**Unmanned observation aircraft: one-page brief**

**Who needs it and why**
- Civil-protection and survey agencies watch fires, floods and coasts for hours at a time. They buy by tender, keep aircraft for ten years, and repair them with their own technicians.
- Product: a fixed-wing reconnaissance drone.

**Payload**
- 10 kg, in the agencies' existing camera turrets: 110 mm round opening, four M4 screws on a 100 mm square, 12 V, 20 W.
- The aircraft's own propulsion must not dirty the lens.

**Flight**
- Patrol at 80 km/h: 10 hours with 4 kg of payload, 2 hours with 10 kg.
- Take-off mass under 25 kg, the limit of the licence class.
- Fully loaded: stall at 16 m/s or less, climb at 3 m/s or more, 4 g in gusts.

**Ground**
- Uses 300 m paved strips, without launching or catching equipment.
- Survives touchdown at 1.8 m/s of sink, fully loaded.
- Travels in a van: no piece longer than 1.6 m. Two people rig it in 30 minutes with hand tools.
- Refuelled or recharged without opening the electronics bay. No leak may reach the electronics.
- Works from -10 to +45 °C.

**Safety**
- If propulsion fails, control and radio link last 15 minutes.
- Ground crew can stop propulsion from outside, and the pilot by radio, without losing control of the surfaces.

**Volume and cost**
- 100 a year.
- A middle-priced product: cost matters, but after endurance and ease of repair.

**Maker**
- A light-aircraft workshop with machining, sheet metal, woodwork, plastics forming, printing, bonding and painting. Suppliers cover castings, mouldings, laminates, forgings, springs, electronics and surface treatment.

**Design reasoning**

**What ten hours asks for**

With 4 kg of payload I expect about 18.8 kg in the air. At a lift-to-drag ratio of 12, drag at 22 m/s takes 185 N / 12 × 22 m/s = 340 W. An electric drive at 65 % would need 5.2 kWh for ten hours, or 26 kg of battery at 0.2 kWh/kg. That alone breaks the 25 kg limit, so the aircraft burns petrol.

Climb sets the engine. At 21.5 kg, 3 m/s takes 633 W and drag 387 W; through a 60 % propeller that is 1.7 kW. I buy a 28 cc two-stroke of 1.9 kW at 8,500 rpm, which gives 2.1 N·m.

The mass budget is 10 kg empty, 10 kg payload and 1.5 kg fuel. With 4 kg of payload the 6.6 litre tank can be full, at 4.8 kg.

**Keeping the lens clean**

A tractor engine would be lighter, as it needs no booms, but its exhaust and oil would stream past the turret. The engine therefore goes behind the pod. The tail hangs on two booms 1,010 mm apart, which leaves about 290 mm between each boom and the 406 mm propeller.

An inverted V joins the boom ends with two panels, where a level tail with two fins needs three. The panels also brace the booms against each other.

**A wing that fits the van**

Stalling at 16 m/s with 0.77 m² needs a lift coefficient of 1.75. A plain wing at about 1.35 would stall at 18 m/s, so slotted flaps take 760 mm of each 1,650 mm half span.

Two halves would each exceed 1.6 m and put the joint where bending peaks. I use three pieces, joined 525 mm from the middle. At 4 g each outer panel lifts 267 N about 0.5 m out, so the joint sees 134 N·m against 267 N × 1.025 m + 155 N × 0.26 m = 314 N·m at the middle. A 20 × 2 mm square 6061 tube takes it at 134 N·m / 787 mm³ = 170 MPa, or about 210 at the bolt hole 22 mm further in, if the whole moment still acts there; it yields at 276. The booms attach at the same joint, so one fitting serves both.

In the centre wing four 6 × 2 mm carbon strips bear the bending. Even alone they see 314 N·m / 28 mm / 24 mm² = 470 MPa, and break near 1,200.

Moulded laminate skins would be lighter and smoother, but need large moulds and many hours of lay-up. I choose 0.6 mm birch plywood with its grain at 45 degrees, on 2 mm foam webs. A technician can patch it with wood glue. Spruce forms the leading edge, as plywood won't bend that tightly.

**Balance from empty to 10 kg**

The centre of gravity must stay between 650 and 734 mm from the nose, ahead of the main axle at 760. Fuel lies at 714, so burning it shifts little. The turret hangs at 480. Without payload the rear engine makes the aircraft tail-heavy, so up to fourteen 0.1 kg steel slugs go on two studs in the nose.

**Pod and payload floor**

The pod's shells are vacuum-formed ASA, which suits 100 sets a year; injection tools for a metre-long shell do not. Laser-cut plywood frames carry the loads. Two closed rings, 12 and 9 mm thick, hold the four wing bolts in cross dowels.

The payload floor is a 1.5 mm aluminium channel. At 4 g the turret bends it most at its front screws, with 136 N × 87 mm = 11.9 N·m, and 11.9 N·m / 220 mm³ = 54 MPa. Small sculpted pieces are sintered in PA12, which needs no tools.

**Touching down**

I size for 2 m/s. The main legs are one 44 × 8 mm 7075 bow. With 625 N on each wheel it sinks 50 mm and takes up 31 of the 43 J; I leave the rest to the tyres. Stress is 625 N × 240 mm / 469 mm³ = 320 MPa against 503 at yield. Clamps hold the bow between rubber pads, so no bolt hole weakens it where it bends.

At 5 degrees nose-up the propeller keeps 127 - 31 - 50 = 46 mm, less what the tyres flatten: about 19 mm, if they take up the other 12 J.

The nose leg slides 30 mm on a coil spring that gives 275 N when home. I estimate 215 to 275 N for a level landing at 2 m/s.

**Moving the surfaces**

Air pressure at 22 m/s is 296 Pa. On ailerons and ruddervators I let it act a third of the chord behind the hinge. The thin servos are rated 0.5 N·m and peak at 1.1.

- Aileron, 631 × 60 mm: 11.2 N × 20 mm = 0.22 N·m from air and about 0.04 from its silicone hinge, at 1:1.
- Outer flap at 45 degrees: with 1.2 times that pressure, 8.5 N × 26 mm = 0.22 N·m, or 0.09 at the servo, as the linkage gears it 2.4:1 there.
- Ruddervator, 291 × 60 mm: 5.2 N × 20 mm = 0.10 N·m at 1:1.
- Throttle: I allow 0.4 N·m.
- Nose wheel: at most about 37 N rests on it, so 37 N × 0.8 × 14 mm of trail = 0.4 N·m. Its larger servo is rated 1.0.

Wing rods run inside, over flat hatches. The tail's servos lie inside its panels, and small hoods cover their arms.

**Power, wires and fuel**

Autopilot, modem, ignition, payload and twelve working servos draw 4 + 5 + 4 + 24 + 22 = 59 W; the generator gives up to 100 W. A 23.7 Wh battery takes over if the engine stops. Every servo has its own fuse.

The ignition's supply passes through the autopilot's control and an outside switch near the nose, far from the propeller. Either stops the engine; the servos stay live.

The filler neck comes out beside the wing's leading edge. Feed and vent leave the tank's roof and run aft. Four belly drains let leaks out. Without the foremost, fuel would stand 3 mm deep ahead of the tank's cradle and could run into the payload bay.

The harness runs in clips along the pod, then between the wing's spars and through the booms. Its plugs at the joints have screw locks. The satellite antenna's lead has no plug at the wing and runs on to the autopilot, which costs time at rigging.

**Building and servicing**

Frames, deck and gear saddles are bonded into the lower shell, then the upper shell closes it. The tank slides in from the payload bay and comes out the same way. The engine is built up on its firewall and, with the cowl off, comes away with four bolts and three plugs.

Rigging takes ten structural screws: four for the wing, four for the boom clamps and two for the outer panels. All ten fit one 3 mm key. The front cover's seven screws and the two on the wing's main plug need smaller ones.

**Check against the brief**

- Turret interface: met, 110 mm opening and four M4 nuts on a 100 mm square. Payload supply: met on power, 24 W for the 20 asked; its 12 V must be measured under load. Payload of 10 kg: met on mass; its balance is to be tested, as the centre of gravity reaches its forward limit of 650 mm when the tank runs dry, and without payload its rear one. Before release, weighing must settle the battery's place and the number of slugs.
- Clean lens: met by the rear engine, as its exhaust leaves 600 mm behind the turret.
- Endurance: to be tested. At 0.6 kg/kWh, with a 60 % propeller and 80 W for the generator, I expect 12 hours with 4 kg and over 3 with 10 kg.
- Take-off mass: met at 21.5 of 25 kg, if the first aircraft weighs its 10 kg empty.
- Stall: to be tested; the flaps' lift and the tail's download, which the 1.75 leaves out, must first be worked out. Climb: to be tested; with the generator it takes 1.78 of 1.9 kW, and if heat costs more than that margin, the engine must grow.
- 300 m strip: not met on paper, as stopping from 16 m/s takes 2,750 J / 300 m = 9 N on average; rolling gives about 4 N and the air about 5 N, which leaves no room for the flare. Before release the main wheels need brakes, and the bow and nose leg must be checked for their pull. Take-off fits: 18 m/s takes 3,480 J / 300 m = 12 N, and of the propeller's 1,820 W × 60 % / (18 m/s) = 61 N, air and wheels take 22 N and leave 39 N.
- 4 g: to be tested. Strips, joiner tube and payload channel hold on paper; the nylon bearers under the channel must still be worked out. The nylon sockets round the joiners have walls of only 1.4 mm and must be loaded first.
- Touchdown at 1.8 m/s: to be tested. The bow holds on paper; the axles' bolted ends and the nose leg are unproven and need their sums. A nose wheel that lands skidding can push its steering servo back: 275 N × 0.8 × 14 mm = 3.1 N·m against a peak of 2.0. It needs a sprung arm, which isn't drawn yet.
- Longest piece: met, 1.38 of 1.6 m, for the pod with probe and spinner.
- Rigging in 30 minutes: to be tested.
- Refuelling from outside: met, through the filler neck. Leaks: not met, as tank and electronics share one hull without a sealed wall, and petrol vapour can reach live switches. Before release a removable sealed wall must part the tank from the payload bay, just ahead of the foremost drain. How it seals against the shells and round the leads has to be worked out, and its tightness must be tested. The model still lacks the wheel brakes, the sprung steering arm and this wall.
- Temperature: to be tested as a whole. At -10 °C an outer flap shrinks about 1.0 mm more than the wing and has 1.6 mm of play.
- Control after engine failure: to be tested; 23.7 Wh / 59 W gives 24 minutes, less the converters' losses.
- Stopping the engine: met, both ways.
- Ten years' use: not shown; fatigue of bow, joiners and booms must be worked out, and weathering tested.
- Cost: not costed; hours and parts at 100 a year must be added up.

Two trade-offs remain. Flying without payload means carrying 1.4 kg of steel, and the full 10 kg leaves only 1.5 kg of fuel.

design.py (build123d, millimetres) builds the pieces and their assembly, and ends with product, the parts list, where each made piece names the folder of its shop programs. Part 1 of 6:

FILE: design.py
import collections
import functools
import math

from build123d import *


# x runs aft from the tip of the nose, y along the right wing.
# Loading. The mean chord runs from x = 650 to 890. The centre of gravity belongs between 650, where the tail trims full flap at a lift coefficient of 0.5, and 734, ahead of the main axle.
# Empty it weighs 10 kg, and it takes off at 21.5 kg at most; the tank holds 4.8 kg, at x = 714.
#   payload at the turret station, kg     0     1     2     3     4     6     8    10
#   slugs of 0.1 kg on the studs         14    10     6     2     0     0     0     0
#   fuel at most, kg                    4.8   4.8   4.8   4.8   4.8   4.8   3.5   1.5
#   centre of gravity without fuel, x   734   733   732   731   722   692   668   650
GLUE = 0.1  # bond line
SKIN_GLUE = 0.15  # bond line inside a formed shell or a bent skin
TRIM = 0.08  # a trimmed edge stands back from its joint line

# Pod
POD_L, POD_HALF, POD_ABOVE, POD_BELOW = 1092, 122, 106, 95  # length, half width, height over and depth under the seam
SEAM_Z, SEAM_GAP, POD_WALL, POD_FULLNESS, POD_DRAFT = 292, 0.2, 1.6, 2.7, 2
POD_SWELL, SWELL_X, POD_ROOM = 16, (345, 750, 770, 1030), 150  # its flanks swell toward the main gear, and fall away again; a half width that clears it
FRAME_INSET = POD_WALL + 0.2  # with the bond line
NOSE_PLAN, NOSE_TOP, NOSE_BELLY = (200, 2.3), (310, 1.75), (290, 2.2)  # length and fullness of each curve
STERN_PLAN, STERN_TOP, STERN_BELLY = (620, 2.8), (940, 2.2), (880, 3.3)  # start and fullness of each curve
BACK_X, BACK_DROP = 660, 26  # the back falls away under the wing
COVER_END, COVER_WALL, COWL_X, COWL_WALL = 572, 1, 944, 1.2
COVER_SCREW_X, COVER_SCREW_Z, CROWN_SCREW_X = (60, 300, 540), 16, 563
BEARER_SCREWS = (((104, -39),), ((343, -49),), ((559, -32), (547, -56)))  # x and height over the seam, for each bearer
COWL_SCREW_X, COWL_SCREW_Z, COWL_LUG_W = 954, (52, -66), 8
COWL_TAB_X, COWL_TAB_Y, COWL_TAB_GAP = (1010, 1036), 7, 0.5  # upper and lower tab that join its halves
PROBE_Z, PROBE_D, PROBE_REACH = 285, 8, 190
ANTENNA_X, ANTENNA_L = 648, 72
SMA_FLANGE, SMA_PITCH, SMA_HOLE = (22, 7, 2), 16, 8
SWITCH_AT, MAIN_SWITCH_AT, VENT_AT, VENT_REACH = (140, -24), (172, -24), (884, -62), 24  # all on the right
DRAINS, DRAIN_D = ((576, 0), (620, 0), (704, 0), (818, 32)), 4  # in the belly, under the tank's front end, and behind its cradle and each wing frame
INLET_X, INLET_HALF, INLET_DEPTH, INLET_WALL, INLET_FLANGE = (836, 922), (10, 29), 18, 1, 6  # sunken inlet for cooling air in the belly: where it widens
OUTLET, OUTLET_Z, PIPE_HOLE = (70, 52), -36, 26  # the way out for cooling air and the exhaust pipe
BELLY_HATCH_D, HATCH_RING, HATCH_SCREWS = 134, (114, 154, 2.2), 88  # under the turret station: ring's bore, outside and thickness, square of screws

# Inside the pod
DECK_T, RAIL_W, NOSE_DECK_END = 6, 8, 93
SEAM_RAIL_W, SEAM_RAIL_X = 4, 640  # from here the rails only join the two shells, and hardly notch the wing frames
NOSE_FRAME_X, BAY_FRAME_X, REAR_FRAME_X = 62, 569, 922
THICK_PLY, FRAME_T = 6, 4
BAY_FRAME_W, BAY_FRAME_END = 8, 66  # its two halves leave the filler neck a way forward
RING_T, RING_BAND, RING_ROOM, RAIL_PLAY = (12, 9), 10, 1.5, 0.5  # front and rear wing frame: thickness, depth along the belly, room to the tank and to the deck's rails
CROSS_DOWEL_M, CROSS_DOWEL_D, CROSS_DOWEL_L, CROSS_DOWEL_E, CROSS_DOWEL_SLOT = 5, 10, 10, 5, 1.5  # thread, barrel, length, thread under the slotted end, slot
CROSS_DOWEL_Z = 360
HOSE_Z, HOSE_HOLE, LOOM_Z, LOOM_HOLE = 30, 6.5, -16, 8  # ways through the wing frames, over the seam
DECK_TENON_Y, DECK_TENON_W = (19, 76), 10
FIREWALL_X = REAR_FRAME_X + THICK_PLY
FIREWALL_BOLTS, FACING_T = [(y, z) for y in (-72, 72) for z in (40, -50)], 0.3
FIREWALL_FACE = FIREWALL_X + FRAME_T + GLUE + FACING_T
ENGINE_SOCKET_AT, FUEL_SOCKET_AT, FUEL_THREAD = (46, -60), (-92, 23), 10  # in the rear frame, over the seam
CLIP_BORE, CLIP_WALL, CLIP_BASE, CLIP_H, CLIP_Y = 7, 1.2, (10, 8), 5, 115
HARNESS_CLIP_X, LOOM_CLIP_X, FRAME_CLIP_Y = (375, 435, 495), (400, 500), 76
COAX_HOLE = 7
CRADLE_X, CRADLE_TOP = 610, -22
PLATE_Z, PLATE_T, PLATE_X, PLATE_HALF, PLATE_FLANGE, PLATE_BEND_R = 244, 1.5, (97, 560), 86, 16, 4.5
BEARER_X, BEARER_W, PLATE_SCREW_Y, BEARER_BOSS = (104, 343, 553), 14, 76, 13
BEARER_HALF, BEAM_HALF = 111.8, 109.5  # a bearer lifts out between the deck's rails, and its beam between the spacers
BALLAST_X, SLUG, SLUGS, STUD_Y, STUD_L = 124, (46, 93, 3), 14, 30, 55
BATTERY_X, BATTERY_SIZE, BATTERY_PAD_T, STRAP_HALF, STRAP_FOOT = 172, (24, 104, 34), 2, 60, 2
GIMBAL_X, GIMBAL_D, GIMBAL_BOLTS, PAYLOAD_SOCKET_AT = 480, 110, 100, (402, -60)
BOARD_SIZE, BOARD_T, BOARD_CORNER, BOARD_HOLES, STANDOFF_H = (110, 80), 1.6, 3, (100, 66), 8
POWER_BOARD_AT, SERVO_BOARD_AT = (245, -41), (245, 41)
TRAY_X, TRAY_SIZE, DAMPER_PITCH, DAMPER_D, DAMPER_H = 349, (88, 138), (74, 124), 14, 14
AUTOPILOT_Y, AUTOPILOT_SIZE, AUTOPILOT_HOLES = -20, (56, 96, 22), (44, 84)
MODEM_Y, MODEM_SIZE, MODEM_HOLES = 50, (66, 38, 13), 54
TANK_X, TANK_MID, TANK_ABOVE, TANK_BELOW = (566, 918), 300, (60, 58), (87, 30)
TANK_END_R, TANK_WALL, TANK_HALF, ROOF_FULLNESS, FLOOR_FULLNESS = 16, 2, (109, 88), (4, 2.5), 3
TANK_WAIST, TANK_STEP, TANK_DROP, TANK_TAIL = (636, 684), (668, 718), (710, 800), (810, 920)  # where its roof rounds for the frames, it steps over the gear, and it falls and tapers aft
NECK_AT, NECK_TOP, NECK_D, NECK_BORE, NECK_ROOM, COLLAR_T = (598, 45), 388, 30, 24, 1.5, 3  # the filler, beside the wing's leading edge
FITTING_X, FITTING_HOLE, PAD_SIZE, PAD_GAP, STOP_PAD_AT, STOP_T = 648, 20, (9, 50, 6), 4, (38, 252), 1.8
ROOF_WINDOWS = ((655, 0, 44, 96, 16), (749, 0, 86, 112, 20))  # under the wing: middle, size and corner; a hand reaches the hoses
GROMMET_FLANGE, GROMMET_BORE, GROMMET_SQUEEZE = 2, 14, 0.3  # squeeze on each of its two faces

# Wing. Its own frame: X aft from the hinge line, Y outward, Z up from the flat underside.
HINGE_X, WING_Z, SPAN, JOINT_Y, DIHEDRAL = 830, 373, 3300, 525, 1.5
ROOT_NOSE, TIP_NOSE, SURFACE_CHORD = 210, 115, 60  # chord ahead of the hinge line, and behind it
NOSE_Z, SKIN_T, LIP_X = 9, 0.6, -1
# Bezier poles of the root's section, from the leading edge. Chin and nose keep their size along the span; the crown is a cone.
CHIN, NOSE, CROWN = [(5, 3), (11.5, 0), (26, 0)], [(5, 3), (-1.5, 6), (-1.4, 11), (4, 16)], [(4, 16), (17.5, 28.5), (55, 39), (120, 37), (ROOT_NOSE, 16)]
TIP_L = 80
PANEL_L = SPAN / 2 - JOINT_Y - TIP_L
CENTRE_HALF, CENTRE_EDGE_HALF = 485, 118
SPAR_T, REAR_SPAR_X, CENTRE_SPAR_X, OUTER_SPAR_SHARE = 2, -13.5, (-153.5, -126.5), (0.78, 0.6)
CAP_H, CENTRE_CAP, OUTER_CAP, CAP_CLEAR = 6, (1040, 2), (1000, 1), 0.6  # carbon strips: width, length and thickness, room to the skin
DOUBLER_X, DOUBLER_T = (-162, -12.5), 0.6  # a second ply inside the centre wing's skins
WEB_T, LEAD_NOTCH, BAY_NOTCH_Z, HORN_ROOM = 2, 10, 14.5, 6.5
CENTRE_WEB_X, NOSE_WEB_X = (-99, -71, -42.5), -181
OUTER_WEB_LINES = [((-186, 8), (-103, 1036)), ((-137, 126), (-95, 800)), ((-102, 22), (-52, 1036)), ((-80, 22), (-50, 860)), ((-57.5, 22), (-55, 500))]  # ends of each
LAST_WEB_X = -35  # this one is broken at the servos' arms
NOSE_WALL, LAP_T, LAP_SHARES, NOSE_BACK = 2.4, 1.7, (0.28, 0.12), 11  # spruce leading edge: its laps under chin and crown, and the depth it takes
RIB_Y, RIB_NOTCH, SPIGOT_L, MOUNT_SPIGOT = 80, 6, 8, 25
JOINER_X, JOINER_Z, JOINER_W, JOINER_WALL, JOINER_ENDS = -140, 16.5, 20, 2, (-110, 120)
JOINER_PLAY, SOCKET_TOP = 0.3, 28
JOINER_BOLT_Y, JOINER_BOLT_Z = (-22, 105), 34
DOWEL_AT, WING_PLUG_AT, PLUG_ROOM = (-68, 19), (-112, 19), 1
MAIN_PLUG, PLUG_SCREW_X, PLUG_EAR_T, GLAND_ANGLE, GLAND_L = (48, 9, 14), 21, 3, 35, 16
ROUND_PLUG_D, PLUG_RING, SOCKET_L, PLUG_THREAD_L, PLUG_L, PANEL_NUT_H = 12, 1.5, 16, 7, 22, 3  # connectors with an M12 x 1 screw lock
WING_BOLT_Y, WING_POST_X, WING_POST_H = (82, 64), (-140, -24), 18  # front and rear
POST_HOLE, WING_BOLT_HOLE, HARNESS_HOLE, HARNESS_SLOT, HARNESS_Z = 13, 5.5, 25, (30, 13), 13
GPS_X, GPS_SIZE = -97, (122, 84, 45)  # fairing: length, width, and its top over the wing's underside

# Control surfaces
FLAP_T, PLAIN_T, WEDGE_ANGLE, WEDGE_H, EDGE_H = 0.5, 0.4, 12.4, 13.8, 1.3  # the upper face passes WEDGE_H from the hinge
FLAP_NOSE = (-2.7, 5.5)  # foot of the front web, inside radius
PLAIN_SPAR = (1, 2.5)  # the faces of an aileron's or ruddervator's spar, from the hinge
INNER_FLAP, OUTER_FLAP, AILERON = (121, 481), (7, 407), (411, 1042)
FLAP_PIVOT, FLAP_ARM_T, FLAP_ARM_X, FLAP_ARM_NOTCH, BRACKET_W = (4, -8), 2, (7, 19), (6, 19.5), 7
FLAP_END_PLAY = 0.8  # at each bracket: a flap shrinks and swells more than the wing
FLAP_SPAR_AT, FLAP_SPAR_D, FLAP_SPAR_BORE = (6, 6.3), 8, 7  # a carbon tube in each flap's nose
HORN_T, HORN_X, END_RIB_T = 2.5, (10, 22), 2.5
NOSE_SLOT_Z, INNER_HORN_END, AILERON_HORN_ANGLE, FLAP_EYE = 7.7, 26, 100, (-5.5, 7)  # horns inside the wing
STRIP_W, STRIP_T, BEAD_H, FILM_T = 14, 0.5, 0.6, 0.25
INNER_FLAP_DOWN, OUTER_FLAP_DOWN, FLAP_TRAVEL = 20, {"right": 20, "left": 5}, 45
AILERON_TRAVEL, TAIL_TRAVEL, TAIL_NEUTRAL, TAIL_UP = 20, 25, -6, 10

# Servo bays. Their frame lies on the hinge line, in the plane of the horn.
SERVO_AT, ARM_L, SHORT_ARM_L, ROD_L = (-41, 6.5), 16, 10, 30
SERVO_SIZE, SERVO_OFFSET, SERVO_EARS, SERVO_EAR_Z, ARM_Z = (30, 10, 35), 7.5, 38, -17, 3.25
BAY_WINDOW, BAY_RIM, BAY_RIM_T, BAY_AT = (47, 52), 7, 3, (-48.5, 17)
HATCH_T, HOOD_Y, HOOD_DEPTH = 1, (-9, 7), 20
WING_WINDOW, WING_BAY_AT, WING_HATCH_T, BAY_BOSS_H = (47, 67), (-48.5, 9.5), 0.6, 7.5
BAY_COLLAR_FRONT, BAY_COLLAR_L, BAY_COLLAR_T = -88, 97, 1.5  # plywood round the centre wing's windows
ROD_SLOT, ROD_SLOT_Z = (8, 9), 10.2  # in the rear spar

# Booms and tail. A panel's frame: X aft from the hinge line, Y down from the apex, Z outward from the inner face.
BOOM_Y, BOOM_Z, BOOM_D, BOOM_WALL = 505, 378, 25, 1
STUB_D, STUB_WALL, STUB_L, WING_STUB_L = 22, 1, 75, 220
CLAMP_D, LUG_W, LUG_H = 27, 14, 24
Clamp = collections.namedtuple("Clamp", "long lug spigot stub way")  # lengths of barrel and lug; spigot, stub tube's reach and bore
WING_CLAMP, TAIL_CLAMP = Clamp(45, 24, 40, 43, 20), Clamp(32, 14, 20, 30, 21)
BOSS_D, BOSS_END = 26, 76
MOUNT_POCKET_X, POWDER_HOLE, POWDER_HOLE_AT = (-8, 44), 4, (15, 9)  # the boom mount's trailing edge is hollow beside the boss
TAIL_X, TAIL_SLOPE, TAIL_T, TAIL_MID = 2210, 46, 0.4, 8
TAIL_L = BOOM_Y / math.cos(math.radians(TAIL_SLOPE))
APEX_Z = BOOM_Z + BOOM_Y * math.tan(math.radians(TAIL_SLOPE))
TAIL_PATH = [(LIP_X, 0.2), (-108, 0.2, 100), (-154.5, 7.6, 3.7), (-112, 19.8, 60), (0, 15.8)]
TAIL_SKIN, TAIL_SURFACES, FOOT_X = (14, 710), ((100, 391), (395, 686)), (-158, 64)
TAIL_SPAR_X, HEAD_SPIGOT, FOOT_SPIGOT = -86, 66, 696
TAIL_WEB_X, TAIL_CAP_T, BRIDGE_Z, TAIL_LEAD_Y = (-110, -62, -38), 1, (11.8, 13.3), 345
BRIDGE_W, BRIDGE_FOOT, BRIDGE_LEG_T = 3, 7, 2
TAIL_LAP, TAIL_NOSE_END, END_WALL = 4, -131, 0.9  # the spruce nose strip's laps and its room; wall of head and foot
APEX_SCREW_X, APEX_SCREW_Y, APEX_SEAT_Z = (-92, -28), 48, 15.5
APEX_W, APEX_T, APEX_LEG, APEX_FLANGE, SLEEVE_WALL = 10, 4, 55, 18, 1.3

# Power module
CRANK_Z, SPINNER_X, SPINNER_D, SPINNER_L, PROPELLER_D = 330, 1094, 80, 92, 406
SHAFT_D, BACKPLATE_T, PROPELLER_HUB, SPINNER_GAP = 10, 4, (34, 16), 3
BUFFER_THREAD_L, WASHER_T, LARGE_WASHER = 4, 0.8, (15, 5.3, 1.2)
ISOLATOR_H, ISOLATORS = 15, [(y, z) for y in (-42, 42) for z in (20, -48)]
ENGINE_PLATE_T, ENGINE_SPACER, ENGINE_SPACER_L, ENGINE_BOLTS = 4, (9, 5.5), 36, [(y, z) for y in (-17, 17) for z in (-19, 19)]
ENGINE_PLATE_X = FIREWALL_X + FRAME_T + ISOLATOR_H
ENGINE_X = ENGINE_PLATE_X + ENGINE_PLATE_T + ENGINE_SPACER_L
CYLINDER_X, FIN_W, STATOR_X, ROTOR_X = 29, 56, 72, 89  # from the engine's flange
EXHAUST_Z, EXHAUST_Y, EXHAUST_BOLTS, MUFFLER_Y = -60, 32, 22, 53
MUFFLER_X, MUFFLER_W, MUFFLER_H, PIPE_D, PIPE_END = (10, 48), 30, 54, 12, 96  # it lies wholly behind the inlet horn and its seal
DUCT_HALF, DUCT_T, DUCT_X, DUCT_Z, DUCT_SCREW_Z = 29, 0.6, (-31, 44), (-101, -40.5), -85
HORN_KNEES, BLEED, HORN_FLANGE_T = ((959, 217), (964, 250)), (16, 14), 4  # corners of the inlet horn's roof
SEAL_T, SEAL_W, SEAL_GAP, SEAL_SQUEEZE = 7, 5, 2, 1.75
THROTTLE_AT, THROTTLE_SERVO_Z, THROTTLE_TRAVEL = (-20, 26), -43, 40
IGNITION_AT, IGNITION_SIZE, IGNITION_HOLES = (-73, -12), (18, 30, 52), 36

# Landing gear
AXLE_X, TRACK, MAIN_TYRE, NOSE_TYRE = 760, 640, (104, 34), (94, 26)
HUB_D, HUB_BED, HUB_W, HUB_CORE = 56, 48, 24, 22
TYRE_BORE = 46.5
WHEEL_BEARING = (8, 19, 6)  # 698
BEARING_SEAT = WHEEL_BEARING[1] - 0.01  # N7
LEG_T, LEG_W, LEG_R, LEG_Z, LEG_SLOPE, LEG_FOOT = 8, (44, 24), 64, 258, 43, (296, 90)
LEG_CLAMP_Y, LEG_GAP, LEG_BAR, LEG_PAD, LEG_PAD_GAP, LEG_EAR = 80, 0.5, (12, 4), (40, 3), 2.5, (4, 8)  # clamps: width and thickness; pads: length and thickness
LEG_BOLT_X, LEG_BOLT_HOLE, LEG_THREAD, SADDLE_H, GEAR_TENON_H, GEAR_FRAME_TOP = 28.5, 5.5, 13, 7, 6.5, 271
LEG_SLOT, LEG_SLOT_R = (47, 257), 3  # width and top: the leg has 7 mm to spring up in
GEAR_WINDOW, GEAR_WINDOW_R, GEAR_WINDOW_H = (76, 184), 10, 22  # in the belly
GEAR_COVER_TOP, GEAR_COVER_PITCH, GEAR_COVER_GRIP, GEAR_LUG_Z, GEAR_LUG_D = 239, (63, 70), 2, (202.5, 208.5), 8
CAMERA_Z, CAMERA_AT, CAMERA_SIZE, CAMERA_SCREWS = 143, (5, -323, 121), (30, 60, 41), 42
CAMERA_THREAD, CAMERA_SCREW_L = (6.35, 1.27), 9.5  # tripod thread 1/4-20
STRUT_X, STRUT_D, STRUT_Z, NOSE_AXLE = 50, 16, 182, (64, 82)
JOURNAL_D, BLOCK_Z, BLOCK_SCREWS = 14, (254, 288), [(y, z) for y in (-15, 15) for z in (262, 280)]
PISTON_D, PISTON_TOP, STRUT_BORE_TOP, STOP_Z, NOSE_TRAVEL, BUMP_T = 10, 211, 315, 205, 30, 4
NOSE_SPRING = dict(wire=1.9, outer=9.7, active_coils=31.5, free_length=105)  # 8.9 N/mm: 9 N extended, 275 N home; a level landing at 2 m/s asks 215 to 275 N
CROWN_Z, FORK_T, FORK_HALF = (134, 148), 2.5, 16
CROWN_W, CROWN_FLOOR, FORK_SCREW_X, FORK_SCREW_HOLE, CROWN_THREAD = 24, 3, (-8, 8), 4.1, 9
LINK_X, LINK_Z, LINK_L, LINK_LUG = 34, (141, 187), 28, 6
PIN_SEAT = 2.97  # reamed for a 3 m6 pin
STEERING_SERVO_Y, STEERING_Z, STEERING_TRAVEL, STEERING_FLATS, STEERING_HOLE = 42, 310, 30, 18, 3.1

ADD, CUT, COMMON = Mode.ADD, Mode.SUBTRACT, Mode.INTERSECT
SEAT_Z = WING_Z - SEAM_Z
WING = Pos(HINGE_X, 0, WING_Z)
OUTER = Pos(0, JOINT_Y, 0) * Rot(DIHEDRAL, 0, 0)
TAIL = Pos(TAIL_X, 0, APEX_Z) * Rot(-TAIL_SLOPE, 0, 0) * Pos(0, 0, -TAIL_MID)
POD, POD_ACROSS = Pos(0, 0, SEAM_Z), (-POD_ROOM, POD_ROOM)


# Plain features

def sin(degrees):
    return math.sin(math.radians(degrees))


def cos(degrees):
    return math.cos(math.radians(degrees))


def middle(pair):
    return (pair[0] + pair[1]) / 2


def length(pair):
    return pair[1] - pair[0]


def corners(width, height):
    return [(a * width / 2, b * height / 2) for a in (-1, 1) for b in (-1, 1)]


def block(x, y, z, mode=ADD, at=Location()):
    """A box between pairs of coordinates."""
    add(at * Solid.make_box(*(abs(length(p)) for p in (x, y, z)), Plane((min(x), min(y), min(z)))), mode=mode)


def rod(start, end, d, mode=ADD, at=Location()):
    """A cylinder between two points."""
    way = Vector(end) - Vector(start)
    add(at * Solid.make_cylinder(d / 2, way.length, Plane(start, z_dir=way)), mode=mode)


def bore(start, end, d, at=Location()):
    rod(start, end, d, CUT, at)


def turned(profile, mode=ADD, at=Location()):
    """A solid of revolution about Z from the corners (radius, z) of its half section."""
    add(at * Solid.revolve(Face(Wire.make_polygon([(r, 0, z) for r, z in profile])), 360, Axis.Z), mode=mode)


def holes(spots, d):
    with Locations(*spots):
        Circle(d / 2, mode=CUT)


def window(x, y, width, height, radius, mode=CUT):
    with Locations((x, y)):
        RectangleRounded(width, height, radius, mode=mode)


def arcs(points):
    """A chain of arcs through an odd number of points."""
    out = []
    for a, b, c in zip(*([Vector(p) for p in points[k::2]] for k in range(3))):
        straight = (b - a).cross(c - a).length / (c - a).length < 0.01
        out.append(Edge.make_line(a, c) if straight else Edge.make_three_point_arc(a, b, c))
    return out


def closed(*chains):
    """A wire of chains of edges and single points, with straight lines across the gaps."""
    ends = [(c[0] @ 0, c[-1] @ 1) if isinstance(c, list) else (Vector(c), Vector(c)) for c in chains]
    edges = []
    for chain, (_, end), (start, _) in zip(chains, ends, ends[1:] + ends[:1]):
        edges += chain if isinstance(chain, list) else []
        edges += [Edge.make_line(end, start)] if (start - end).length > 1e-4 else []
    return Wire(edges)


def region(wire, mode=ADD):
    """Puts the face inside a wire into the sketch."""
    face = Face(wire)
    add(face if face.normal_at().Z > 0 else -face, mode=mode)


def web(circles):
    """The outline drawn taut round circles (x, y, radius), listed anticlockwise."""
    def tangent(a, b):
        angle = math.atan2(b[1] - a[1], b[0] - a[0]) - math.acos((a[2] - b[2]) / math.dist(a[:2], b[:2]))
        return math.degrees(angle)
    angles = [tangent(a, b) for a, b in zip(circles, circles[1:] + circles[:1])]
    chains = []
    for (x, y, r), before, after in zip(circles, angles[-1:] + angles, angles):
        turn = (after - before) % 360
        chains.append([Edge.make_three_point_arc(*((x + r * cos(before + turn * f), y + r * sin(before + turn * f)) for f in (0, 0.5, 1)))])
    region(closed(*chains))


def straights(path, t):
    """A bent strip from the corners (x, z, inside radius) of its centre line: start, end, next bend and its radius for each straight."""
    points, out = [Vector(p[:2]) for p in path], []
    start = points[0]
    for before, corner, after, (_, _, radius) in zip(points, points[1:], points[2:], path[1:]):
        u, v = (corner - before).normalized(), (after - corner).normalized()
        turn = math.atan2(u.cross(v).Z, u.dot(v))
        back = (radius + t / 2) * math.tan(abs(turn) / 2)
        out.append((start, corner - u * back, math.degrees(turn), radius))
        start = corner + v * back
    return out + [(start, points[-1], 0, 0)]


def strip_side(path, t, left):
    """The lines and arcs that run at a distance to the left of that centre line."""
    edges = []
    for start, end, turn, radius in straights(path, t):
        normal = (end - start).normalized().rotate(Axis.Z, 90)
        edges.append(Edge.make_line(start + normal * left, end + normal * left))
        if turn:
            centre = end + normal * math.copysign(radius + t / 2, turn)
            edges.append(Edge.make_three_point_arc(*(centre + (end + normal * left - centre).rotate(Axis.Z, turn * f) for f in (0, 0.5, 1))))
    return edges


def strip(path, t):
    """Puts the section of a bent strip into the sketch."""
    region(closed(strip_side(path, t, t / 2), strip_side(path[::-1], t, t / 2)))


def mirrored(values):
    return [side * value for value in values for side in (1, -1)]


def across(y):
    """The XZ plane at y; an extrusion from it runs toward -y."""
    return Plane.XZ.offset(-y)


def left_hand(part):
    with BuildPart() as image:
        add(part.mirror(Plane.XZ))
    return image.part


# The pod's shape, with z from the seam

def fall(share, fullness):
    return (1 - min(max(share, 0), 1) ** fullness) ** (1 / fullness)


def ease(x, start, end):
    share = min(max((x - start) / (end - start), 0), 1)
    return share * share * (3 - 2 * share)


def pod_swell(x):
    return POD_SWELL * ease(x, *SWELL_X[:2]) * (1 - ease(x, *SWELL_X[2:]))


def pod_sizes(x, inset=0):
    """Half width, height and depth at x."""
    full = (POD_HALF + pod_swell(x), POD_ABOVE - BACK_DROP * ease(x, BACK_X, STERN_TOP[0]), POD_BELOW)
    return [(size - inset) * fall((nose[0] - x) / (nose[0] - inset), nose[1]) * fall((x - stern[0]) / (POD_L - inset - stern[0]), stern[1])
            for size, nose, stern in zip(full, (NOSE_PLAN, NOSE_TOP, NOSE_BELLY), (STERN_PLAN, STERN_TOP, STERN_BELLY))]


def pod_half_width(x, z, inset=0):
    half, above, below = pod_sizes(x, inset)
    return (half - sin(POD_DRAFT) * abs(z)) * fall(abs(z) / (above if z > 0 else below), POD_FULLNESS)


def arch(half, height, fullness=POD_FULLNESS, first=0, steps=16):
    """Points (y, z) from one side of a section to the other; a negative height hangs. It starts at z = first."""
    start = math.degrees(math.atan2(abs(first / height), fall(abs(first / height), fullness)))
    points = []
    for k in range(steps + 1):
        angle = start + (180 - 2 * start) * k / steps
        radius = (abs(cos(angle)) ** fullness + abs(sin(angle)) ** fullness) ** (-1 / fullness)
        z = height * radius * sin(angle)
        points.append(((half - sin(POD_DRAFT) * abs(z)) * radius * cos(angle), z))
    return points


def arch_edge(x, half, height, fullness=POD_FULLNESS):
    points = [Vector(x, y, z) for y, z in arch(half, height, fullness)]
    ways = [Vector(0, -sin(POD_DRAFT) * abs(height), way * height) * (math.pi / 16) for way in (1, -1)]
    return Edge.make_spline(points, ways, parameters=list(range(17)), scale=False)


@functools.cache
def pod_half(up, start, end, inset=0, skirt=0):
    """The solid above (up = 1) or below (up = -1) the seam. A skirt carries it on past the seam."""
    stations = [] if start else [inset + 0.6 + (NOSE_TOP[0] - inset - 0.6) * (k / 17) ** 2.2 for k in range(17)]
    count = 4 + round((end - start) / 35) if start else round((end - NOSE_TOP[0]) / 35)
    start = start or NOSE_TOP[0]
    stations += [start + (end - start) * k / count for k in range(count + 1)]
    sections = []
    for x in stations:
        half, above, below = pod_sizes(x, inset)
        hem = [(x, y + math.copysign(sin(POD_DRAFT) * skirt, y), -up * skirt) for y in (-half, half)] if skirt else []
        sections.append(closed([arch_edge(x, half, above if up > 0 else -below)], *hem))
    return Solid.make_loft(sections)


def pod_section(x, inset):
    half, above, below = pod_sizes(x, inset)
    return Wire([arch_edge(x, half, above), arch_edge(x, half, -below)])


def pod_stern(start, inset):
    end = POD_L - inset - 0.3
    return Solid.make_loft([pod_section(end - (end - start) * (k / 18) ** 2.2, inset) for k in range(19)])


def pod_spot(x, z, side=1):
    """A place on the pod's outside, its Z along the outward normal."""
    slope_x = pod_half_width(x + 0.5, z) - pod_half_width(x - 0.5, z)
    slope_z = pod_half_width(x, z + 0.5) - pod_half_width(x, z - 0.5)
    return Location(Plane((x, side * pod_half_width(x, z), z), z_dir=(-slope_x, side, -slope_z)))


def belly_spot(x, y):
    """A place on the pod's underside, its Z along the outward normal."""
    def depth(x, y):
        half, _, below = pod_sizes(x)
        return below * fall(abs(y) / (half - sin(POD_DRAFT) * below), POD_FULLNESS)
    normal = Vector(depth(x - 0.5, y) - depth(x + 0.5, y), depth(x, y - 0.5) - depth(x, y + 0.5), -1)
    return Location(Plane((x, y, -depth(x, y)), x_dir=normal.cross(Vector(0, 1, 0)), z_dir=normal))


def frame_arch(x, t, up, first=0):
    """The edge of a frame that stands from x to x + t, bonded to the shell."""
    half, above, below = (min(pair) for pair in zip(*(pod_sizes(at, FRAME_INSET) for at in (x, x + t))))
    return arcs(arch(half, above if up > 0 else -below, first=first, steps=32))


def tank_sizes(x, inset=0):
    """Half width, height, depth and the roof's fullness at x. No section is larger than one ahead of it, so the tank slides out forward."""
    def outside(x):
        return [pair[0] + length(pair) * ease(x, *span) for pair, span in ((TANK_HALF, TANK_TAIL), (TANK_ABOVE, TANK_DROP), (TANK_BELOW, TANK_STEP))]
    reach = max(TANK_X[0] + TANK_END_R - x, x - TANK_X[1] + TANK_END_R, 0)
    less = TANK_END_R - math.sqrt(max((TANK_END_R - inset) ** 2 - reach ** 2, 0))
    sizes = [size - less - inset * (math.hypot(1, after - before) - 1) for before, size, after in zip(outside(x - 0.5), outside(x), outside(x + 0.5))]
    return *sizes, ROOF_FULLNESS[0] + length(ROOF_FULLNESS) * ease(x, *TANK_WAIST)


def tank_body(inset):
    radius, (front, rear) = TANK_END_R - inset, (TANK_X[0] + TANK_END_R, TANK_X[1] - TANK_END_R)
    angles = (84, 63, 42, 21)
    stations = [front - radius * sin(a) for a in angles] + [front + (rear - front) * k / 30 for k in range(31)] + [rear + radius * sin(a) for a in angles[::-1]]
    sections = []
    for x in stations:
        half, above, below, fullness = tank_sizes(x, inset)
        sections.append(Wire([arch_edge(x, half, above, fullness), arch_edge(x, half, -below, FLOOR_FULLNESS)]))
    return Solid.make_loft(sections)


# Pod shells

JACK_SCREWS = [ANTENNA_X + side * SMA_PITCH / 2 for side in (1, -1)]
BELLY_HOLES = [(STRUT_X, 0, 20), (ANTENNA_X, 0, SMA_HOLE), *((x, 0, 2.5) for x in JACK_SCREWS), *((*spot, DRAIN_D) for spot in DRAINS)]
SHELL_SCREW_HOLE, COWL_SCREW_HOLE, SWITCH_HOLE, PROBE_HOLE = 4.5, 3.4, 6.2, 8.2
LOWER_SHELL_HOLES = [(pod_spot(x, z, side), SHELL_SCREW_HOLE) for screws in BEARER_SCREWS for x, z in screws for side in (1, -1)]
LOWER_SHELL_HOLES += [(pod_spot(*spot), SWITCH_HOLE) for spot in (SWITCH_AT, MAIN_SWITCH_AT, VENT_AT)]
COWL_SPOTS = [pod_spot(COWL_SCREW_X, z, side) for z in COWL_SCREW_Z for side in (1, -1)]
COWL_TAB_ROOTS = [Pos(COWL_TAB_X[0], 0, CRANK_Z - SEAM_Z + SPINNER_D / 2), belly_spot(COWL_TAB_X[1], 0)]
COWL_TAB_SPOTS = [Pos(COWL_TAB_X[0], 0, CRANK_Z - SEAM_Z) * Rot(-math.degrees(2 * COWL_TAB_Y / SPINNER_D), 0, 0) * Pos(0, 0, SPINNER_D / 2), belly_spot(COWL_TAB_X[1], COWL_TAB_Y)]
HATCH_SPOTS = [belly_spot(GIMBAL_X + x, y) for x, y in corners(HATCH_SCREWS, HATCH_SCREWS)]
WING_BOLTS = [(x, side * y) for x, y in zip(WING_POST_X, WING_BOLT_Y) for side in (1, -1)]
UPPER_SHELL_HOLES = [(Pos(HINGE_X + x, y, SEAT_Z), 7) for x, y in WING_BOLTS]
NECK_HOLE = NECK_D + 2 * NECK_ROOM
UPPER_SHELL_WINDOWS = [(NECK_AT[0] - NECK_HOLE / 2, NECK_AT[1], 2 * NECK_HOLE, NECK_HOLE, NECK_HOLE / 2 - 0.5), *ROOF_WINDOWS]  # the neck's slot is open forward, under the wing fairing
COVER_SPOTS = [pod_spot(x, COVER_SCREW_Z, side) for x in COVER_SCREW_X for side in (1, -1)] + [Pos(CROWN_SCREW_X, 0, POD_ABOVE)]


def inlet_plan(more, end):
    """Round in front, it widens in two arcs, and runs on to x = end."""
    narrow, wide = (half + more for half in INLET_HALF)

    def flank(side):
        front, waist, rear = (Vector(x, side * y) for x, y in ((INLET_X[0], narrow), (middle(INLET_X), (narrow + wide) / 2), (INLET_X[1], wide)))
        first = Edge.make_tangent_arc(front, (1, 0, 0), waist)
        return [first, Edge.make_tangent_arc(waist, first % 1, rear), Edge.make_line(rear, (end, side * wide))]
    nose = Edge.make_three_point_arc((INLET_X[0], -narrow), (INLET_X[0] - narrow, 0), (INLET_X[0], narrow))
    return Wire([nose, *flank(1), Edge.make_line((end, wide), (end, -wide)), *flank(-1)])


def gear_opening(less, top):
    """The bow's way up into the belly, and the hand hole for its clamps."""
    with BuildPart() as opening:
        with BuildSketch(Plane.XZ):
            window(AXLE_X, top - SEAM_Z - POD_BELOW / 2, LEG_SLOT[0] - 2 * less, POD_BELOW, LEG_SLOT_R, ADD)
        extrude(amount=POD_ROOM, both=True)
        with BuildSketch(Plane.XY.offset(-POD_BELOW - 2)):
            window(AXLE_X, 0, *(size - 2 * less for size in GEAR_WINDOW), GEAR_WINDOW_R - less, ADD)
        extrude(amount=GEAR_WINDOW_H)
    return opening.part


def make_lower_shell():
    with BuildPart() as shell:
        add(pod_half(-1, 0, COWL_X - TRIM))
        add(pod_half(-1, 0, COWL_X + 2, POD_WALL, 2), mode=CUT)
        block((-5, COWL_X + 5), POD_ACROSS, (-TRIM, 5), CUT)
        for spot, d in LOWER_SHELL_HOLES:
            bore((0, 0, -5), (0, 0, 3), d, spot)
        for x, y, d in BELLY_HOLES:
            bore((x, y, -POD_BELOW - 2), (x, y, -30), d)
        bore((-2, 0, PROBE_Z - SEAM_Z), (12, 0, PROBE_Z - SEAM_Z), PROBE_HOLE)
        add(gear_opening(0, LEG_SLOT[1]), mode=CUT)
        with BuildSketch(Plane.XY.offset(-POD_BELOW - 2)):
            region(inlet_plan(0, COWL_X + 5))
        extrude(amount=10, mode=CUT)
        bore((GIMBAL_X, 0, -POD_BELOW - 2), (GIMBAL_X, 0, -60), BELLY_HATCH_D)
    return shell.part


INLET_ROOF = INLET_DEPTH - POD_BELOW


def make_inlet_ramp():
    """Bonded inside the belly. It rises at 10 degrees, passes under the firewall, and ends at the cowl's horn"""
    end, front = COWL_X - 0.2, INLET_X[0] - INLET_HALF[0]

    def channel(more):
        with BuildPart() as part:
            with BuildSketch(Plane.XY.offset(-POD_BELOW - 2)):
                region(inlet_plan(more, end + 1 - more))
            extrude(amount=INLET_DEPTH + 2 + more)
            with BuildSketch(Plane.XZ):
                Polygon((front - 2, HATCH_SEAT + 0.2 + more - POD_BELOW), (INLET_X[1], INLET_ROOF + more), (front - 2, INLET_ROOF + more), align=None)
            extrude(amount=POD_HALF, both=True, mode=CUT)
        return part.part
    with BuildPart() as ramp:
        with BuildSketch(Plane.XY.offset(-POD_BELOW - 2)):
            region(inlet_plan(INLET_FLANGE, end))
            with Locations((REAR_FRAME_X - 0.5, 0)):
                Rectangle(POD_HALF, POD_HALF, align=(Align.MIN, Align.CENTER), mode=CUT)
        extrude(amount=10)
        add(pod_half(-1, front - 15, COWL_X + 3, HATCH_SEAT + INLET_WALL), mode=CUT)
        add(channel(INLET_WALL))
        add(pod_half(-1, front - 12, COWL_X + 2, HATCH_SEAT), mode=COMMON)
        add(channel(0), mode=CUT)
    return ramp.part


GEAR_COVER_SCREWS = [(AXLE_X + x, y) for x, y in corners(*GEAR_COVER_PITCH)]


def make_gear_cover():
    """Lies flush in the belly and ends under the legs; its screws' heads are sunk"""
    span, top = (AXLE_X - GEAR_WINDOW[0], AXLE_X + GEAR_WINDOW[0]), GEAR_LUG_Z[0] - SEAM_Z
    with BuildPart() as room:
        add(pod_half(-1, span[0] - 1, span[1] + 1, COWL_WALL, 2))
        for x, y in GEAR_COVER_SCREWS:
            bore((x, y, -POD_BELOW - 2), (x, y, top), GEAR_LUG_D + 1)
    with BuildPart() as cover:
        add(pod_half(-1, *span))
        add(room.part, mode=CUT)
        add(gear_opening(0.5, GEAR_COVER_TOP), mode=COMMON)
        for x, y in GEAR_COVER_SCREWS:
            bore((x, y, -POD_BELOW - 2), (x, y, top), COWL_SCREW_HOLE)
            bore((x, y, -POD_BELOW - 2), (x, y, top - GEAR_COVER_GRIP), 6.5)
    return cover.part


def make_gear_lug():
    """Bonded to a gear frame, which lies along its X; it takes a screw of the gear cover"""
    foot, high = (GEAR_SPAN - GEAR_COVER_PITCH[0]) / 2 - GLUE, length(GEAR_LUG_Z)
    with BuildPart() as lug:
        rod((0, 0, 0), (0, 0, high), GEAR_LUG_D)
        block((0, foot), (-2, 2), (0, high))
        block((foot - 1.5, foot), (-8, 8), (0, high))
        bore((0, 0, 0), (0, 0, high), 4)
    return lug.part


def belly_patch(d, insets):
    """A round piece of the belly under the turret station, between two depths under its skin."""
    span = (GIMBAL_X - d / 2 - 5, GIMBAL_X + d / 2 + 5)
    with BuildPart() as patch:
        add(pod_half(-1, *span, insets[0]))
        add(pod_half(-1, span[0] - 1, span[1] + 1, insets[1], 2), mode=CUT)
        rod((GIMBAL_X, 0, -POD_BELOW - 2), (GIMBAL_X, 0, -60), d, COMMON)
    return patch.part


HATCH_SEAT = POD_WALL + SKIN_GLUE


def make_belly_hatch():
    """Lies flush in the belly; it is left off when a turret is carried"""
    with BuildPart() as hatch:
        add(belly_patch(BELLY_HATCH_D - 1, (0, HATCH_SEAT - 0.05)))
        for spot in HATCH_SPOTS:
            bore((0, 0, -5), (0, 0, 3), SHELL_SCREW_HOLE, spot)
    return hatch.part


def make_hatch_ring():
    """Bonded inside the shell, it frames the opening and seats the hatch"""
    inner, outer, t = HATCH_RING
    with BuildPart() as ring:
        add(belly_patch(outer, (HATCH_SEAT, HATCH_SEAT + t)))
        bore((GIMBAL_X, 0, -POD_BELOW - 2), (GIMBAL_X, 0, -60), inner)
        for spot in HATCH_SPOTS:
            rod((0, 0, -HATCH_SEAT - 0.4), (0, 0, -HATCH_SEAT - 6.5), 9, at=spot)
            bore((0, 0, 0), (0, 0, -10), 5, spot)
    return ring.part


def make_antenna_pad():
    """Bonded inside the belly; the antenna's jack is screwed to it from outside"""
    with BuildPart() as pad:
        with BuildSketch():
            RectangleRounded(SMA_FLANGE[0] + 2, SMA_HOLE + 5, 3)
            holes([(0, 0)], SMA_HOLE)
            holes([(x - ANTENNA_X, 0) for x in JACK_SCREWS], 1.75)
        extrude(amount=5.5)
    return pad.part


def make_upper_shell():
    """Its top is the flat seat of the wing."""
    with BuildPart() as room:
        add(pod_half(1, COVER_END - 2, COWL_X + 2, POD_WALL, 2))
        block((500, 1000), POD_ACROSS, (SEAT_Z - POD_WALL, 130), CUT)
    with BuildPart() as shell:
        add(pod_half(1, COVER_END + TRIM, COWL_X - TRIM))
        block((500, 1000), POD_ACROSS, (SEAT_Z, 130), CUT)
        add(room.part, mode=CUT)
        block((500, 1000), POD_ACROSS, (-5, SEAM_GAP), CUT)
        for spot, d in UPPER_SHELL_HOLES:
            bore((0, 0, -5), (0, 0, 3), d, spot)
        with BuildSketch(Plane.XY.offset(SEAT_Z)):
            for opening in UPPER_SHELL_WINDOWS:
                window(*opening, ADD)
        extrude(amount=5, both=True, mode=CUT)
    return shell.part


def make_front_cover():
    with BuildPart() as cover:
        add(pod_half(1, 0, COVER_END - 0.3))
        add(pod_half(1, 0, COVER_END + 2, COVER_WALL, 2), mode=CUT)
        block((-5, COVER_END + 5), POD_ACROSS, (-5, SEAM_GAP), CUT)
        for spot in COVER_SPOTS:
            bore((0, 0, -5), (0, 0, 3), SHELL_SCREW_HOLE, spot)
    return cover.part


def cowl_lug_frame(spot):
    """At the head of a cowl screw: X points out of the pod, Z aft."""
    out = Plane(spot).z_dir
    return Location(Plane(spot.position, x_dir=(0, out.Y, out.Z), z_dir=(1, 0, 0)))


def cowl_lug(spot):
    """Bonded to the firewall"""
    tilt = Rot(0, math.degrees(math.acos(Plane(spot).z_dir.X)), 0)
    foot = FIREWALL_FACE + GLUE - COWL_SCREW_X
    with BuildPart() as lug:
        rod((0, 0, -COWL_WALL - 0.3), (0, 0, -11), COWL_LUG_W, at=tilt)
        block((-10, -4), (-COWL_LUG_W / 2 + 1, COWL_LUG_W / 2 - 1), (foot, -2))
        block((-10, -3), (-9, 9), (foot, foot + 3))
        bore((0, 0, 0), (0, 0, -12), 4, tilt)
    return lug.part


def make_upper_cowl_lug():
    return cowl_lug(COWL_SPOTS[0])


def make_lower_cowl_lug():
    return cowl_lug(COWL_SPOTS[2])


DUCT_MOUTH_X = ENGINE_X + CYLINDER_X + DUCT_X[0]
DUCT_MOUTH_Z = [CRANK_Z + z - SEAM_Z for z in DUCT_Z]

def inlet_horn(inset):
    """From the end of the belly's inlet up to the mouth of the cylinder's duct; the cowl's belly is its floor."""
    end, (low, high), floor = DUCT_MOUTH_X - SEAL_GAP, DUCT_MOUTH_Z, -POD_BELOW - 5
    front, rear, (first, second) = COWL_X + 0.2 - inset, end + 2 * inset, ((x + inset, z - SEAM_Z) for x, z in HORN_KNEES)
    with BuildPart() as horn:
        with BuildSketch(Plane.XZ):
            Polygon((front, floor), (end - inset, floor), (end - inset, low - COWL_WALL + inset), (rear + 0.1, low - COWL_WALL + inset), (rear + 0.1, high - 7 - inset),
                    (end - 2 + inset / 2, high - 7 - inset), second, (first[0], first[1] - inset), (front, INLET_ROOF + COWL_WALL - inset), align=None)
        extrude(amount=DUCT_HALF + COWL_WALL - inset, both=True)
        add(pod_half(-1, COWL_X - 4, end + 6, inset + 0.1 if inset else COWL_WALL / 2), mode=COMMON)
    return horn.part


@functools.cache
def whole_cowl():
    """A deep chin round the hanging cylinder, and a barrel that leads to the spinner.
    All that the inlet rams in goes between the fins, but for a bleed to the carburettor and the muffler"""
    axis, end, (low, high) = CRANK_Z - SEAM_Z, DUCT_MOUTH_X - SEAL_GAP, DUCT_MOUTH_Z
    with BuildPart() as room:
        add(pod_stern(COWL_X + 3, COWL_WALL))
        rod((COWL_X + 20, 0, axis), (SPINNER_X, 0, axis), SPINNER_D - 2 * COWL_WALL)
    with BuildPart() as cowl:
        add(pod_stern(COWL_X + 0.2, 0))
        rod((COWL_X + 15, 0, axis), (SPINNER_X - SPINNER_GAP, 0, axis), SPINNER_D)
        add(room.part, mode=CUT)
        extrude(Pos(1, 0, 0) * Face(pod_section(COWL_X + 3, COWL_WALL + 0.3)), amount=6, dir=(-1, 0, 0), mode=CUT)
        add(inlet_horn(0))
        block((end + 0.2 - HORN_FLANGE_T, end + 0.2), (-DUCT_HALF - SEAL_W, DUCT_HALF + SEAL_W), (low - SEAL_W, high + SEAL_W))
        add(inlet_horn(COWL_WALL), mode=CUT)
        block((COWL_X, end - 5), (-BLEED[0] / 2, BLEED[0] / 2), (high - 16 - BLEED[1], high - 16), CUT)
        for spot in COWL_SPOTS:
            bore((0, 0, 1), (0, 0, -3), COWL_SCREW_HOLE, spot)
        with BuildSketch(Plane.YZ.offset(POD_L - 32)):
            window(0, OUTLET_Z, *OUTLET, 18, ADD)
        extrude(amount=40, mode=CUT)
        with BuildSketch(Plane.YZ.offset(POD_L - 60)):
            with Locations((MUFFLER_Y / 2, axis + EXHAUST_Z)):
                SlotCenterToCenter(MUFFLER_Y, PIPE_HOLE)
        extrude(amount=60, mode=CUT)
    return cowl.part


def left_of_cowl_seam(more):
    """The seam runs along the crown and the keel, and steps round the inlet horn."""
    with BuildPart() as side:
        block((COWL_X - 10, POD_L + 10), (-130, more), (-130, 130))
        block((COWL_X - 10, DUCT_MOUTH_X + more), (-10, DUCT_HALF + SEAL_W + 1 + more), (-130, DUCT_MOUTH_Z[1] + SEAL_W + 1))
    return side.part


def make_right_cowl():
    """Each half comes off sideways, with the propeller in place"""
    with BuildPart() as half:
        add(whole_cowl())
        add(left_of_cowl_seam(SEAM_GAP / 2), mode=CUT)
        for spot in COWL_TAB_SPOTS:
            bore((0, 0, 1), (0, 0, -3), COWL_SCREW_HOLE, spot)
    return half.part


def make_left_cowl():
    """It has the whole inlet horn; its two tabs reach under the right half"""
    with BuildPart() as half:
        add(whole_cowl())
        add(left_of_cowl_seam(-SEAM_GAP / 2), mode=COMMON)
        for root, spot in zip(COWL_TAB_ROOTS, COWL_TAB_SPOTS):
            way = Plane(root).y_dir.Y
            block((-4, 4), (-7 * way, -way), (-6, -0.9), at=root)
            block((-4, 4), (-7 * way, (COWL_TAB_Y - 1) * way), (-6, -3), at=root)
            rod((0, 0, -COWL_WALL - COWL_TAB_GAP), (0, 0, -7), 9, at=spot)
            bore((0, 0, 0), (0, 0, -8), 4, spot)
    return half.part


def make_duct_seal():
    """Silicone sponge round the duct's mouth: the inlet horn presses on it, and the engine is free to shake"""
    wide, high = 2 * (DUCT_HALF + DUCT_T), length(DUCT_Z) + DUCT_T / 2
    with BuildPart() as seal:
        with BuildSketch(Plane.YZ):
            RectangleRounded(wide + 2 * SEAL_W, high + 2 * SEAL_W, SEAL_W)
            RectangleRounded(wide, high, 2, mode=CUT)
        extrude(amount=SEAL_T)
    return seal.part


def make_heat_shield():
    """Foil-faced glass cloth that lines the cowl beside the muffler"""
    with BuildPart() as shield:
        add(pod_stern(COWL_X + 3, COWL_WALL + SKIN_GLUE))
        block((COWL_X + 34, COWL_X + 104), (MUFFLER_Y - 5, POD_HALF), (-56, 32), COMMON)
        add(pod_stern(COWL_X + 3, COWL_WALL + SKIN_GLUE + 0.5), mode=CUT)
    return shield.part


# Frames

def deck_edge(x):
    return min(pod_half_width(x, z, FRAME_INSET) for z in (-DECK_T / 2, DECK_T / 2))


def clip_y(x):
    return CLIP_Y + pod_swell(x)


def clip_spot(x, side, z):
    """On a rail of the deck, and in line with it."""
    return Pos(x, side * clip_y(x), z) * Rot(0, 0, side * math.degrees(math.atan(clip_y(x + 0.5) - clip_y(x - 0.5))))


def make_deck():
    """Straddles the seam: both shells are bonded to it, and the cover slips over it. Behind the nose it is two rails, and the tank slides between them."""
    def outline(start, end, less):
        points = [(x, deck_edge(x) - less) for x in (start + (end - start) * (k / 32) ** 2 for k in range(33))]
        return closed(arcs(points), arcs([(x, -y) for x, y in points[::-1]]))
    with BuildPart() as deck:
        with BuildSketch():
            region(outline(4, REAR_FRAME_X - GLUE, 0))
            region(outline(NOSE_DECK_END, SEAM_RAIL_X + 5, RAIL_W), CUT)
            region(outline(SEAM_RAIL_X, REAR_FRAME_X + 5, SEAM_RAIL_W), CUT)
            holes([(STRUT_X, 0)], 23)
            holes([(STRUT_X + 12, -48)], 36)
            window(STRUT_X + 10.1, STEERING_SERVO_Y, 41.5, 21, 1)
            with Locations(*((NOSE_FRAME_X + THICK_PLY / 2, y) for y in mirrored(DECK_TENON_Y))):
                Rectangle(THICK_PLY + 2 * GLUE, DECK_TENON_W + 2 * GLUE, mode=CUT)
        extrude(amount=DECK_T / 2, both=True)
        for x, y in STEERING_SERVO_HOLES:
            bore((STRUT_X + x, STEERING_SERVO_Y + y, -DECK_T), (STRUT_X + x, STEERING_SERVO_Y + y, DECK_T), 1.6)
    return deck.part


STEERING_SERVO_HOLES = [(10.1 + x, y) for x, y in corners(49.5, 10)]
UNDER_DECK = -DECK_T / 2 - GLUE


def make_nose_frame():
    with BuildPart() as frame:
        with BuildSketch(Plane.YZ):
            region(closed(frame_arch(NOSE_FRAME_X, THICK_PLY, -1, UNDER_DECK)))
            with Locations(*((y, -0.5) for y in mirrored(DECK_TENON_Y))):
                Rectangle(DECK_TENON_W, DECK_T)
            holes([(y, z - SEAM_Z) for y, z in BLOCK_SCREWS], 4.5)
            window(STEERING_SERVO_Y, -8, 26, 38, 3)
            window(-48, -18, 40, 18, 8)
        extrude(amount=THICK_PLY)
    return frame.part


def make_upper_bay_frame():
    """One on each side, under the upper shell's front edge and the cover's rear one."""
    roof = SEAT_Z - POD_WALL - GLUE
    with BuildPart() as inside:
        with BuildSketch():
            region(closed(arcs(arch(pod_sizes(BAY_FRAME_X)[0] - FRAME_INSET - BAY_FRAME_W, POD_ABOVE - FRAME_INSET - BAY_FRAME_W, steps=32))))
            window(0, roof - BAY_FRAME_W + 20, 260, 40, 1)
        extrude(amount=THICK_PLY)
    with BuildPart() as frame:
        with BuildSketch(Plane.YZ):
            region(closed(frame_arch(BAY_FRAME_X, THICK_PLY, 1, -UNDER_DECK)))
            with Locations((BAY_FRAME_END, roof)):
                Rectangle(POD_HALF, POD_ABOVE, align=(Align.MIN, Align.MAX), mode=COMMON)
        extrude(amount=THICK_PLY)
        add(Plane.YZ * inside.part, mode=CUT)
    return frame.part


BULKHEAD_SPOTS = [((side * ENGINE_SOCKET_AT[0], ENGINE_SOCKET_AT[1]), ROUND_PLUG_D) for side in (1, -1)] + [(FUEL_SOCKET_AT, FUEL_THREAD)]


def inlet_notch():
    window(0, INLET_ROOF + INLET_WALL + 0.3 - 20, 2 * (INLET_HALF[1] + INLET_WALL + 0.3), 40, 0.2)


def make_rear_frame():
    """It holds the sockets for the engine's leads and fuel; the bar between its windows is the tank's rear stop."""
    with BuildPart() as frame:
        with BuildSketch(Plane.YZ):
            region(closed(frame_arch(REAR_FRAME_X, THICK_PLY, 1), frame_arch_back(REAR_FRAME_X, THICK_PLY)))
            window(0, 42, 108, 46, 10)
            window(0, -19, 108, 52, 14)
            window(0, -60, 56, 14, 6)
            window(80, -10, 32, 50, 12)
            inlet_notch()
            holes(FIREWALL_BOLTS, 6.5)
            holes([(IGNITION_AT[0], IGNITION_AT[1] + z) for z in (-IGNITION_HOLES / 2, IGNITION_HOLES / 2)], 8)
            for spot, d in BULKHEAD_SPOTS:
                holes([spot], d + 0.3)
        extrude(amount=THICK_PLY)
    return frame.part


def frame_arch_back(x, t, inset=FRAME_INSET):
    half, _, below = (min(pair) for pair in zip(*(pod_sizes(at, inset) for at in (x, x + t))))
    return arcs(arch(half, -below, steps=32)[::-1])


def firewall_outline():
    inset = POD_WALL + 1.5
    half, above, _ = pod_sizes(COWL_X, inset)
    region(closed(arcs(arch(half, above, steps=32)), frame_arch_back(COWL_X, 0, inset)))


def firewall_sheet(t, isolator_hole):
    with BuildPart() as sheet:
        with BuildSketch(Plane.YZ):
            firewall_outline()
            inlet_notch()
            holes(FIREWALL_BOLTS, 5.5)
            holes([(y, z + CRANK_Z - SEAM_Z) for y, z in ISOLATORS], isolator_hole)
            holes([(IGNITION_AT[0], IGNITION_AT[1] + z) for z in (-IGNITION_HOLES / 2, IGNITION_HOLES / 2)], 3.4)
            for spot, d in BULKHEAD_SPOTS:
                holes([spot], d + 6.5)
        extrude(amount=t)
    return sheet.part


def make_firewall():
    """Varnished against fuel and oil. It comes off over the three sockets and their nuts."""
    return firewall_sheet(FRAME_T, 4.5)


def make_firewall_facing():
    """Bonded to the engine's side of the firewall; the isolators stand in its holes."""
    return firewall_sheet(FACING_T, 15.5)


def tank_way(x, room, floor):
    """Cuts the tank's section at x from the sketch, so much larger, down to a floor under the tank's middle."""
    half, above, _, fullness = tank_sizes(x)
    arches = arch(half + room, above + room, fullness, steps=32), arch(half + room, -floor, FLOOR_FULLNESS, steps=32)[::-1]
    region(closed(*(arcs([(y, z + TANK_MID - SEAM_Z) for y, z in points]) for points in arches)), CUT)


def make_front_cradle():
    """It ends under the engine's leads."""
    with BuildPart() as frame:
        with BuildSketch(Plane.YZ):
            region(closed(frame_arch(CRADLE_X, FRAME_T, -1, CRADLE_TOP)))
            tank_way(CRADLE_X, GLUE, TANK_BELOW[0] + GLUE)
            holes([(0, 7.5 - POD_BELOW)], COAX_HOLE - 2)
        extrude(amount=FRAME_T)
    return frame.part


SADDLE_Z = LEG_Z - LEG_T / 2 - LEG_PAD_GAP  # its feet, and the upper face of a clamp
RING_X = [HINGE_X + x - t / 2 for x, t in zip(WING_POST_X, RING_T)]
GEAR_SPAN = 2 * (RING_X[1] - AXLE_X)  # between the front gear frame and the rear wing frame
GEAR_FRAME_X = AXLE_X - GEAR_SPAN / 2 - FRAME_T


def saddle_mortises():
    """The saddles' tenons bear on their upper edges; the window between them leaves a bar under the tank."""
    with Locations(*((side * LEG_CLAMP_Y, SADDLE_Z + GEAR_TENON_H / 2 - SEAM_Z) for side in (1, -1))):
        Rectangle(LEG_BAR[0] + 2 * GLUE, GEAR_TENON_H + 2 * GLUE, mode=CUT)
    window(0, -59.5, 130, 47, 20)


def make_front_gear_frame():
    """Mortised for the two saddles."""
    with BuildPart() as frame:
        with BuildSketch(Plane.YZ):
            region(closed(frame_arch(GEAR_FRAME_X, FRAME_T, -1, GEAR_FRAME_TOP - SEAM_Z)))
            tank_way(GEAR_FRAME_X, RING_ROOM, tank_sizes(GEAR_FRAME_X)[2] + RING_ROOM)
            saddle_mortises()
        extrude(amount=FRAME_T)
    return frame.part


def ring_way(k, z):
    """Midway between tank and shell in a wing frame's side, where bending does not strain it."""
    half, above, below, fullness = tank_sizes(RING_X[k])
    over = z + SEAM_Z - TANK_MID
    inner = (half + RING_ROOM) * (fall(over / above, fullness) if over > 0 else fall(-over / below, FLOOR_FULLNESS))
    return round((inner + pod_half_width(RING_X[k], z, FRAME_INSET)) / 2)


def pad_seat(k):
    """Under a wing frame's top, over the seam."""
    return TANK_MID - SEAM_Z + tank_sizes(RING_X[k])[1] + PAD_GAP


def wing_frame(k):
    """A closed ring, bonded to both shells and the deck's rails; two wing bolts end in its cross dowels."""
    x, t, roof = RING_X[k], RING_T[k], SEAT_Z - FRAME_INSET
    with BuildPart() as frame:
        with BuildSketch(Plane.YZ):
            region(closed(frame_arch(x, t, 1), frame_arch_back(x, t)))
            window(0, roof + 20, 2 * POD_ROOM, 40, 1)
            tank_way(x, RING_ROOM, TANK_BELOW[1] + GLUE if k else TANK_MID - SEAM_Z + POD_BELOW - FRAME_INSET - RING_BAND)
            window(0, pad_seat(k) - 10, PAD_SIZE[1] + 8, 20, 3)
            with Locations(*((side * (min(deck_edge(x), deck_edge(x + t)) - SEAM_RAIL_W - RAIL_PLAY + 10), 0) for side in (1, -1))):
                Rectangle(20, DECK_T + 2 * GLUE, mode=CUT)
            holes([(side * WING_BOLT_Y[k], CROSS_DOWEL_Z - SEAM_Z) for side in (1, -1)], CROSS_DOWEL_D + 2 * GLUE)
            for z, d in ((HOSE_Z, HOSE_HOLE), (LOOM_Z, LOOM_HOLE)):
                holes([(side * ring_way(k, z), z) for side in (1, -1)], d)
            if k:
                saddle_mortises()
        extrude(amount=t)
        for side in (1, -1):
            bore((t / 2, side * WING_BOLT_Y[k], roof), (t / 2, side * WING_BOLT_Y[k], CROSS_DOWEL_Z - SEAM_Z), WING_BOLT_HOLE)
    return frame.part
